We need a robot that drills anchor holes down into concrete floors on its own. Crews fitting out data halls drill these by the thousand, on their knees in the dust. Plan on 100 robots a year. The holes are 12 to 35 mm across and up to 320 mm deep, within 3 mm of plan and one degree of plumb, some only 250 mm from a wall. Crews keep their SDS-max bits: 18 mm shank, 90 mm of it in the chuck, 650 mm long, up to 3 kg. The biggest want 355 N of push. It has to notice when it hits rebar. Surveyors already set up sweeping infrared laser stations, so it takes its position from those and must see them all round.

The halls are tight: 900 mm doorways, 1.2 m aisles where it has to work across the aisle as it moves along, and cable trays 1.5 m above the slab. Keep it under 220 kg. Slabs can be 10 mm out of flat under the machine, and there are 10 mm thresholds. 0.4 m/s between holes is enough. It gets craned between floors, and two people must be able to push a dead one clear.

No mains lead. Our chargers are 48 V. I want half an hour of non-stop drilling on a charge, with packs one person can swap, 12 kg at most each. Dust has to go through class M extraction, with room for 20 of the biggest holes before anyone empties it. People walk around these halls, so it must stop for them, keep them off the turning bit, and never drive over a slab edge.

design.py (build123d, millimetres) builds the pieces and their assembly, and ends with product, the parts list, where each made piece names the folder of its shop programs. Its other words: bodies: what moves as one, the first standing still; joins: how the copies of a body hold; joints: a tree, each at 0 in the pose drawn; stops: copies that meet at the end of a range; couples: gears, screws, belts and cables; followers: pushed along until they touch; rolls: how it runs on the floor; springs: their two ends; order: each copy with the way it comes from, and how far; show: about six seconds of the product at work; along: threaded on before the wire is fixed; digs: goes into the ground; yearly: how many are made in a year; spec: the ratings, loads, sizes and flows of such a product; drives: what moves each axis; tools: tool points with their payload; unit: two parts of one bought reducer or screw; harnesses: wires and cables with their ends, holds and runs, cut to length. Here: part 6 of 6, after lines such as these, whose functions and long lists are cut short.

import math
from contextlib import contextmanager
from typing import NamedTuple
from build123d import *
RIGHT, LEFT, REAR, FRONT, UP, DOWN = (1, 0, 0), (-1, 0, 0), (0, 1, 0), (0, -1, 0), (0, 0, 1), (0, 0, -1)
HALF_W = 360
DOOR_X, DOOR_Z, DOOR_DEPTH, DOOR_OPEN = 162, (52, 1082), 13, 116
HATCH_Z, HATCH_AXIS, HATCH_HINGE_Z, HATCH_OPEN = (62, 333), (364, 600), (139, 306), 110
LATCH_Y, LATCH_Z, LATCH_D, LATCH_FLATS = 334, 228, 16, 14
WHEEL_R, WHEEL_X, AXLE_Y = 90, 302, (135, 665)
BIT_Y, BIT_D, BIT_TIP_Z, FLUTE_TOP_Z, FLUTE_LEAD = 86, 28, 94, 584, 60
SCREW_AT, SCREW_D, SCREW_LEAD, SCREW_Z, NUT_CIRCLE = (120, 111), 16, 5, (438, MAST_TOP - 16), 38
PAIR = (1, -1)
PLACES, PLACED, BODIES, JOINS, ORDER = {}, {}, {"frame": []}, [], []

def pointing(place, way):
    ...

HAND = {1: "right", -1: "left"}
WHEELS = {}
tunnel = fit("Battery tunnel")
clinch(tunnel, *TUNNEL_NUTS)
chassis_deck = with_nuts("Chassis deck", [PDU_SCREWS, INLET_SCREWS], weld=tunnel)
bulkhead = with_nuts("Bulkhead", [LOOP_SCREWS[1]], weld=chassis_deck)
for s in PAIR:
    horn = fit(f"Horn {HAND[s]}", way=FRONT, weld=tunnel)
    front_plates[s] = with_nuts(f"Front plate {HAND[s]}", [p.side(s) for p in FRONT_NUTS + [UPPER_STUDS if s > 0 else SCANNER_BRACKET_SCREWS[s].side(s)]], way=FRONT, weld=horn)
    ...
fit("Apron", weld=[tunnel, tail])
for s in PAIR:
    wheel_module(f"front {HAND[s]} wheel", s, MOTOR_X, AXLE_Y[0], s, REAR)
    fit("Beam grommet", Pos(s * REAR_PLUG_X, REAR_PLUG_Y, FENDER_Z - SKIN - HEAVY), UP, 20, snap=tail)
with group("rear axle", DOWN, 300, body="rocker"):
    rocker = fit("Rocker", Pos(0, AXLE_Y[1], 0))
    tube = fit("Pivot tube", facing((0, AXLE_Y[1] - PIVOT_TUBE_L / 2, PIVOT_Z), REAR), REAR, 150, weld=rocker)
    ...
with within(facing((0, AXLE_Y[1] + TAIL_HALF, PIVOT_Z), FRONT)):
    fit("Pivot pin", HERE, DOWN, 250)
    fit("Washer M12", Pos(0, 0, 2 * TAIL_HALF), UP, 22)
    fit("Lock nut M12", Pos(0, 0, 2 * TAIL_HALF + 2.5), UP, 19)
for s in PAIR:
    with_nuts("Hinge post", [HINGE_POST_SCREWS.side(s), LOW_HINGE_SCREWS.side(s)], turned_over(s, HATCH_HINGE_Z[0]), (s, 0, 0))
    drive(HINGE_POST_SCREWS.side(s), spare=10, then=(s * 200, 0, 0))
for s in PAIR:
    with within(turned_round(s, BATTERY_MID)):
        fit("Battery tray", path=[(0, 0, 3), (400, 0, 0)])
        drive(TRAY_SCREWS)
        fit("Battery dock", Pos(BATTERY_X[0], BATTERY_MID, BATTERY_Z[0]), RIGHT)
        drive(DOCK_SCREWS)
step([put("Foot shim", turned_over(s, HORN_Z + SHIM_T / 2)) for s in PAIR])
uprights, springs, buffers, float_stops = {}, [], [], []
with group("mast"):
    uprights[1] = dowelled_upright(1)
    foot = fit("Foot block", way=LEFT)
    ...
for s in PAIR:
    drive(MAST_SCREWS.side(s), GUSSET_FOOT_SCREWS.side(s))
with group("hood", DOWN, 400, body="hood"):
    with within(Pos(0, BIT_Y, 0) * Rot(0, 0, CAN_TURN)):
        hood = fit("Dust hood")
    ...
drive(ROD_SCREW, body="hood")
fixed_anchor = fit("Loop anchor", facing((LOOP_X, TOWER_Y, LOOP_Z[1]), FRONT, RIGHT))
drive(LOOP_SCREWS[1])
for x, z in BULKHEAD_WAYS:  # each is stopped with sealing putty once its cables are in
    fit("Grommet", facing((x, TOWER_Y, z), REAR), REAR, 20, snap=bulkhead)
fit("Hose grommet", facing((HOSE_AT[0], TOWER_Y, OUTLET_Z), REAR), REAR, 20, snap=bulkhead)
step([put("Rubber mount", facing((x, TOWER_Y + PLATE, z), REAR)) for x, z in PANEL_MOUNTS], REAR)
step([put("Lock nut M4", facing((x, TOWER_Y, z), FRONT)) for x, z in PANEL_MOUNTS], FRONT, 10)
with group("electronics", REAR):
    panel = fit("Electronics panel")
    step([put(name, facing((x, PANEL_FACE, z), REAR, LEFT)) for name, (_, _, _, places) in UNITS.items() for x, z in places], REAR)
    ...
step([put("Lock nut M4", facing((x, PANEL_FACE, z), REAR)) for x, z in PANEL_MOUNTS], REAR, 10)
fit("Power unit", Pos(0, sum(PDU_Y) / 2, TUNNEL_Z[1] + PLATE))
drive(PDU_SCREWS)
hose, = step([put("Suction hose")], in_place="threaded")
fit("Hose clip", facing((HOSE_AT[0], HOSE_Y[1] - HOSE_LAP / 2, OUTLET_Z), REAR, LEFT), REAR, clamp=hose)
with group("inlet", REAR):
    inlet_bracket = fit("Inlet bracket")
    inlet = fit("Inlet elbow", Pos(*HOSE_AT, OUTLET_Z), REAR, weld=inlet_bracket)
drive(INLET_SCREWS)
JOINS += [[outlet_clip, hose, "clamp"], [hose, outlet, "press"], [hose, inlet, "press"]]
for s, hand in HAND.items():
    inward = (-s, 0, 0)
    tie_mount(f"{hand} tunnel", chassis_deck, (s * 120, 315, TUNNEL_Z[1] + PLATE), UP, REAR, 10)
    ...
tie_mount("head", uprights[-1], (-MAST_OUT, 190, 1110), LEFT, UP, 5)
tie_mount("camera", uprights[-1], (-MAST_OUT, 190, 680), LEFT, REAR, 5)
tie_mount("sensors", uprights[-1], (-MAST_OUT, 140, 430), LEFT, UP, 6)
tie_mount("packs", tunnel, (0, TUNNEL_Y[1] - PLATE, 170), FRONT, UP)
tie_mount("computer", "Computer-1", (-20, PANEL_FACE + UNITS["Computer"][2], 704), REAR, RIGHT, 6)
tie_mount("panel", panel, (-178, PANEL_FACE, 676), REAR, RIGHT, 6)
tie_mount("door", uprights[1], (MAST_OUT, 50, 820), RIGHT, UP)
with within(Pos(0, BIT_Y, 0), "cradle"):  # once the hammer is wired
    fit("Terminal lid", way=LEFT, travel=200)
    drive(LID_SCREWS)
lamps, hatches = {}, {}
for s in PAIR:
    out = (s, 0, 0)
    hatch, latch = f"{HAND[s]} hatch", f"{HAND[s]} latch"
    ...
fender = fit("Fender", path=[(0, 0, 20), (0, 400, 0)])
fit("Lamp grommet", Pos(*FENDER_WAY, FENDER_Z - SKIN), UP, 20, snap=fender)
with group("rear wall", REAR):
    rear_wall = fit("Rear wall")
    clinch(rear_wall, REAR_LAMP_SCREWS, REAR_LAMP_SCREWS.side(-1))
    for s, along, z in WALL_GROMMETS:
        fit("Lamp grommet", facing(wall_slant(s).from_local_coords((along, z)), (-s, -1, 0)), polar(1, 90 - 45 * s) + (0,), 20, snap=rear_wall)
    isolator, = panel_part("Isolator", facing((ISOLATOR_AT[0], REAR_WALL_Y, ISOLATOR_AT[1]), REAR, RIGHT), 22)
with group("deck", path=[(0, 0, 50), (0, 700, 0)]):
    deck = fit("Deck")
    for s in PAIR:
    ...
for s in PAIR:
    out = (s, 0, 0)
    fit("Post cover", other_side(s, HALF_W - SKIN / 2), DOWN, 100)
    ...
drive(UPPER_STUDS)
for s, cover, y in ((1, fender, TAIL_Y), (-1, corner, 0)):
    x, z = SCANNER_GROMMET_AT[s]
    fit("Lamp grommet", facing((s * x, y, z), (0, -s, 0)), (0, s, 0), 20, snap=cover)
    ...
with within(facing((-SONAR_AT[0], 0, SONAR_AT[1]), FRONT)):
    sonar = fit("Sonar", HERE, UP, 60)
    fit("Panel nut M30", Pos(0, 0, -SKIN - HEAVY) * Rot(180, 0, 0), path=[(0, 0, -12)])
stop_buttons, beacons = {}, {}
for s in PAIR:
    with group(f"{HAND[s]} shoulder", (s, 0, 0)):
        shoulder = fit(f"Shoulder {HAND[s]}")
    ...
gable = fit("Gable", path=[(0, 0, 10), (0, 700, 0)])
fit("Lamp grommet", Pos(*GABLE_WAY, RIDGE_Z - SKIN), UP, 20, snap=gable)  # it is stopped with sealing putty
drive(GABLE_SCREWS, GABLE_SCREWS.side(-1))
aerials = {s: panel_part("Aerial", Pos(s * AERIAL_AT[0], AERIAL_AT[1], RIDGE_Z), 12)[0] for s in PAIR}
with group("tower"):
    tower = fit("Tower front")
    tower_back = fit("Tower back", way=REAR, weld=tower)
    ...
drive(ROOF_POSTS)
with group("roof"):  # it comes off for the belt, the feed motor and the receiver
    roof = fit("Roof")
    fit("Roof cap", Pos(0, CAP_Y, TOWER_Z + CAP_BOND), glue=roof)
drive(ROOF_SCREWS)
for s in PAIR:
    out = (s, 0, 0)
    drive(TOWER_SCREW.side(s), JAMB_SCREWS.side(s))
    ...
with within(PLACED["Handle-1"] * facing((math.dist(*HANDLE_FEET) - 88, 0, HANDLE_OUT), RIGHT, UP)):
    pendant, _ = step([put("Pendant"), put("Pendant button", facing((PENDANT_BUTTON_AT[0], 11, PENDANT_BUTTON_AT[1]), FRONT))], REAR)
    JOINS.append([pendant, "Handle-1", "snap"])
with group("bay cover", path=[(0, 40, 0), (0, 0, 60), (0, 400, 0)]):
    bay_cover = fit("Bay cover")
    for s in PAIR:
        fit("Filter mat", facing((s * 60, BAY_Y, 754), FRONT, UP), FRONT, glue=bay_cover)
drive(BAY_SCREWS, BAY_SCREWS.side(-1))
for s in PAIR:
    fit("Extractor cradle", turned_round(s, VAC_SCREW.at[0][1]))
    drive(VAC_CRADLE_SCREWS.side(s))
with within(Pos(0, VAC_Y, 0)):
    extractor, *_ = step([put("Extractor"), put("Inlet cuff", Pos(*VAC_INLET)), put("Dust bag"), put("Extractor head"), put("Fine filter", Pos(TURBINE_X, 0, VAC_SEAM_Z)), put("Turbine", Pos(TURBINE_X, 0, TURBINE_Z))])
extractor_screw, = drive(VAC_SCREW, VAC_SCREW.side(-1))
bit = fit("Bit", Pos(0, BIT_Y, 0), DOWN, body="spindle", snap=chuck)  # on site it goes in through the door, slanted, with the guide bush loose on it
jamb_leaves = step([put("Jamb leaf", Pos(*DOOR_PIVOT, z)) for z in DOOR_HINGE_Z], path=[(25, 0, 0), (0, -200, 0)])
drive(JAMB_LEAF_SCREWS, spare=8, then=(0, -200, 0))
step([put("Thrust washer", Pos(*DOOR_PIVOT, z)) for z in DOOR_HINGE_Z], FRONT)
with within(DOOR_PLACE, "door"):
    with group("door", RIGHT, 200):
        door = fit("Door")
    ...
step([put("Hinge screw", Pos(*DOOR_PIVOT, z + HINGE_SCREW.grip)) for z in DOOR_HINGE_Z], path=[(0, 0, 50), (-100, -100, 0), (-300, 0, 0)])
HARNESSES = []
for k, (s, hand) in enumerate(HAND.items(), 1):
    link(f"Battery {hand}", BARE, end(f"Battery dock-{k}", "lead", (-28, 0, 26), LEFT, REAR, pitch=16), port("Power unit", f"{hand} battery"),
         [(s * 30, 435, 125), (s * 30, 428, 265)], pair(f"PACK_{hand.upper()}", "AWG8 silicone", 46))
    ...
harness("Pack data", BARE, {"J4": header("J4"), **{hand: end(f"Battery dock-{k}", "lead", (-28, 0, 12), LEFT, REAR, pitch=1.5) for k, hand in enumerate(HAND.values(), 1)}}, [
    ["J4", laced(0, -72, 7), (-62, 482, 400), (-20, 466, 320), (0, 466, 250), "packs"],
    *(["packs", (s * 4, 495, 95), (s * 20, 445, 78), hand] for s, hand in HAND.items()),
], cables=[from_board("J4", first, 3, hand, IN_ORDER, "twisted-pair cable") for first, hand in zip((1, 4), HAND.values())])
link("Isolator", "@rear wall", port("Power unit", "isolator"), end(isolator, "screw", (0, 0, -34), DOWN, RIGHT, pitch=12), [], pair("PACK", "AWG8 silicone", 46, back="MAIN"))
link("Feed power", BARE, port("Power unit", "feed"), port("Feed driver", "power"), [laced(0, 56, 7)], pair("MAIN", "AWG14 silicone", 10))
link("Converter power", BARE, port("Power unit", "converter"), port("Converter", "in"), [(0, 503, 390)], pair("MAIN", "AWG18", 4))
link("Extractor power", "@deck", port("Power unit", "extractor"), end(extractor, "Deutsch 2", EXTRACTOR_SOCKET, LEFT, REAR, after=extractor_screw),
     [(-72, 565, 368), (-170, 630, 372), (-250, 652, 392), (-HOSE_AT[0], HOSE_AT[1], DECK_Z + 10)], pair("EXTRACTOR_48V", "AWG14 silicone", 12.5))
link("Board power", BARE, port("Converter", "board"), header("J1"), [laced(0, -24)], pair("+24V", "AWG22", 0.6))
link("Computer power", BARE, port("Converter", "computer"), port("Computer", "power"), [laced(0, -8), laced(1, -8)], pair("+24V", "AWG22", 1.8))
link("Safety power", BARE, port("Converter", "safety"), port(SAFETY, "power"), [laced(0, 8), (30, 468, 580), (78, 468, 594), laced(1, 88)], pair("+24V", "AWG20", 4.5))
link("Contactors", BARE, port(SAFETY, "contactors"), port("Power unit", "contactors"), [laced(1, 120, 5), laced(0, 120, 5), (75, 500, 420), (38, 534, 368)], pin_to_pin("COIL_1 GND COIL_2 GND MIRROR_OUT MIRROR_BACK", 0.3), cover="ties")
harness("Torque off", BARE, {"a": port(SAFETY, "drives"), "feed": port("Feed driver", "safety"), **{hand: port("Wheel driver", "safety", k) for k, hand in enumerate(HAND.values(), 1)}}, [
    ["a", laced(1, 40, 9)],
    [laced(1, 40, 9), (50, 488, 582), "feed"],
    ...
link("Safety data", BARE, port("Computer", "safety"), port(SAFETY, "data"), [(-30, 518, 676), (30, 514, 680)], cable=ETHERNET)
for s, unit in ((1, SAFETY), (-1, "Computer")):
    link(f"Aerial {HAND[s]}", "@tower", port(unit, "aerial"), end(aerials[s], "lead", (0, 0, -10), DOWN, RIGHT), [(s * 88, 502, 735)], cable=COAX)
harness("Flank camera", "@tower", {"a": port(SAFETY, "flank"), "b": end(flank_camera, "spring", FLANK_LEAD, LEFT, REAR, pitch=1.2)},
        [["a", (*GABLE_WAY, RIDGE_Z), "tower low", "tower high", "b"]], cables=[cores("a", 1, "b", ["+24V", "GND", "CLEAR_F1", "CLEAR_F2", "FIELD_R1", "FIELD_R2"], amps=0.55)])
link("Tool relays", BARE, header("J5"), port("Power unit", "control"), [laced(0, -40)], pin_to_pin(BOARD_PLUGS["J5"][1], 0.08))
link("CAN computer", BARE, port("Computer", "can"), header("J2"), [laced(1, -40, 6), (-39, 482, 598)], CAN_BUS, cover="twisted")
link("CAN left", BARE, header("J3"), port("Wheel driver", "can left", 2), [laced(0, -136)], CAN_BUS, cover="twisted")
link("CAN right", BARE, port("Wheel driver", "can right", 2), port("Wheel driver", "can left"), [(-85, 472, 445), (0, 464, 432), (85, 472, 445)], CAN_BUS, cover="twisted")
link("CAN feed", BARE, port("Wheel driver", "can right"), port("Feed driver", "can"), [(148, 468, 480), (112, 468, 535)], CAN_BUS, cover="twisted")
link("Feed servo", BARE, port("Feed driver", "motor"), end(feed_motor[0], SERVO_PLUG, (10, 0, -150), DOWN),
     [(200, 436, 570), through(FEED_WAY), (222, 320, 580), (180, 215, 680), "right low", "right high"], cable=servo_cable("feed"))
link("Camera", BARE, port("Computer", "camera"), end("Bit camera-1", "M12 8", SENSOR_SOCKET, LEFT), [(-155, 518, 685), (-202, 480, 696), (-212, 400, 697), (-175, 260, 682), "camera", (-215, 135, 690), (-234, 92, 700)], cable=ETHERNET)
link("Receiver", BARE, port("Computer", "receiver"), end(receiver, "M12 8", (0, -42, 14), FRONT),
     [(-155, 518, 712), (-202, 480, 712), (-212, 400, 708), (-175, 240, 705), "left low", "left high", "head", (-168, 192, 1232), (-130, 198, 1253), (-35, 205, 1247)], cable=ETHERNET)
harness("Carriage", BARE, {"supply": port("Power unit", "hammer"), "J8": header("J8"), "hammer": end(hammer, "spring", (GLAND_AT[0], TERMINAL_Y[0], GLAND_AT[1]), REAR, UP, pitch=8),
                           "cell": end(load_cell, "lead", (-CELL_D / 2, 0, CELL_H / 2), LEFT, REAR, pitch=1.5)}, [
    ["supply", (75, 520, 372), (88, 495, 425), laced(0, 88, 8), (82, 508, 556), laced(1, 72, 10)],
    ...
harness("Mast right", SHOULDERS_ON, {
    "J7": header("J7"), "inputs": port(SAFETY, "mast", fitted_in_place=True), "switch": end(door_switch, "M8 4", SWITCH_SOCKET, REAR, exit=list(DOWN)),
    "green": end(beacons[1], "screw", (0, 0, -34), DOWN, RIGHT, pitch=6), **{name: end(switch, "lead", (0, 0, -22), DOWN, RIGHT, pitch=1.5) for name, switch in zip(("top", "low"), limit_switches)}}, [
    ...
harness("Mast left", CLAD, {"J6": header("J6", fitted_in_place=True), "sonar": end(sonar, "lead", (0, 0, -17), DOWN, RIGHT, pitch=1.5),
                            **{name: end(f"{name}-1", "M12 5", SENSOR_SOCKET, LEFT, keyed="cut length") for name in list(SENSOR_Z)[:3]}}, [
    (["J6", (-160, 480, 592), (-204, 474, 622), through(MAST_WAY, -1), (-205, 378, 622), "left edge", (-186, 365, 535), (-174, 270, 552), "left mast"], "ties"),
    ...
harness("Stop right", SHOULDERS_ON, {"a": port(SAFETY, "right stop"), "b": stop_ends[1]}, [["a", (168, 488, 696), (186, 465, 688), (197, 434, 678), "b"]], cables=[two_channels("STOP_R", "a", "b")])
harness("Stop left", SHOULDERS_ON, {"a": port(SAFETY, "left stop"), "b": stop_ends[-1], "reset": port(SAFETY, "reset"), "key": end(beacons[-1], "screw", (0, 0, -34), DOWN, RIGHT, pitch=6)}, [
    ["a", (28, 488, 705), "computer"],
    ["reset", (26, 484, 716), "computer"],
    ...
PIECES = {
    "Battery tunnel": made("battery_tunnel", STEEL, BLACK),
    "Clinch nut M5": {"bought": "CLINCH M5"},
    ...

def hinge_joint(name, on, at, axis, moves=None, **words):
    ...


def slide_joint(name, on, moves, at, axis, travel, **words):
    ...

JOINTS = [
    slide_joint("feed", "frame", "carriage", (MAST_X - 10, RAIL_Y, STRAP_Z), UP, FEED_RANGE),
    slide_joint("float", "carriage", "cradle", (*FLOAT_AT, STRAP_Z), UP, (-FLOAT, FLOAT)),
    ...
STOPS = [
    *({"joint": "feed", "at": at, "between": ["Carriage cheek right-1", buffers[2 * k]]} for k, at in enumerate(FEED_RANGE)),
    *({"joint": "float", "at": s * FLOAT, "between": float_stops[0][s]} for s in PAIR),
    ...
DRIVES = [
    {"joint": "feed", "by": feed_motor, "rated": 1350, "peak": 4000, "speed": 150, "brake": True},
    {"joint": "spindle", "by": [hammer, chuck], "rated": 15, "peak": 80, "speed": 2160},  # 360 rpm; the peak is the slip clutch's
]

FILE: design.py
for name, entry in WHEELS.items():
    JOINTS.append(hinge_joint(name, "rocker" if entry["y"] == AXLE_Y[1] else "frame", (entry["x"], entry["y"], WHEEL_R), RIGHT))
    JOINTS += [hinge_joint(f"{name} roller {k + 1}", name, PLACED[roller].position, pointing(PLACED[roller], UP)) for k, roller in enumerate(entry["rollers"])]
    DRIVES.append({"joint": name, "by": entry["motor"], "rated": 57, "peak": 114, "speed": 318, "brake": True})
for s in PAIR:
    hatch, button = f"{HAND[s]} hatch", PLACED[stop_buttons[s][0]]
    JOINTS += [
        hinge_joint(hatch, "frame", (s * HATCH_AXIS[0], HATCH_AXIS[1], HATCH_HINGE_Z[0]), (0, 0, s), range=[0, HATCH_OPEN], holds_by="hand", after={f"{HAND[s]} latch": 90}),
        hinge_joint(f"{HAND[s]} latch", hatch, (s * HALF_W, LATCH_Y, LATCH_Z), RIGHT, range=[0, 90], holds_by=hatches[s]["lock"]),
        slide_joint(f"{HAND[s]} stop", "frame", f"{HAND[s]} stop", button.position, pointing(button, DOWN), (0, 5), holds_by=stop_buttons[s]),
    ]
    STOPS += [{"joint": hatch, "at": 0, "between": hatches[s]["shut"]}, {"joint": hatch, "at": HATCH_OPEN, "between": hatches[s]["hinge"]}]

product = {
    "name": "Autonomous floor-drilling robot",
    "yearly": 100,
    "pieces": PIECES,
    "bodies": BODIES,
    "joins": JOINS,
    "joints": JOINTS,
    "stops": STOPS,
    "drives": DRIVES,
    "couples": [
        {"follows": "screw", "drive": "feed", "ratio": -360 / SCREW_LEAD, "between": [ball_screw, ball_nut], "unit": True},
        {"follows": "feed rotor", "drive": "screw", "between": pulleys[::-1], "belt": belt},
    ],
    "followers": [{"joint": "hood", "between": [lift_collar, nut_bracket], "toward": -1}],
    "springs": springs,
    "rolls": {"along": list(FRONT), "wheels": [[name, *entry["rollers"]] for name, entry in WHEELS.items()]},
    "tools": [{"on": chuck, "at": [0, BIT_Y, BIT_TIP_Z], "payload_kg": 3}],  # the largest bit
    "digs": [bit],
    "harnesses": HARNESSES,
    "order": ORDER,
    "show": [
        {"move": {"feed": -90}, "seconds": 2.8, "steady": True},
        {"move": {"door": DOOR_OPEN}, "seconds": 0.8},
        {"move": {"feed": -450, "spindle": 2520}, "seconds": 2.5, "steady": True},
        {"move": {"feed": 0, "spindle": 3240}, "seconds": 3.1, "steady": True},
        {"move": {"roll": 400}, "seconds": 1.4},
    ],
    "spec": {
        "grams": 175000,
        "volts": 48,
        "loads": [{"on": bit, "newtons": 355, "way": list(UP), "at": [0, BIT_Y, BIT_TIP_Z]}],
    },
}
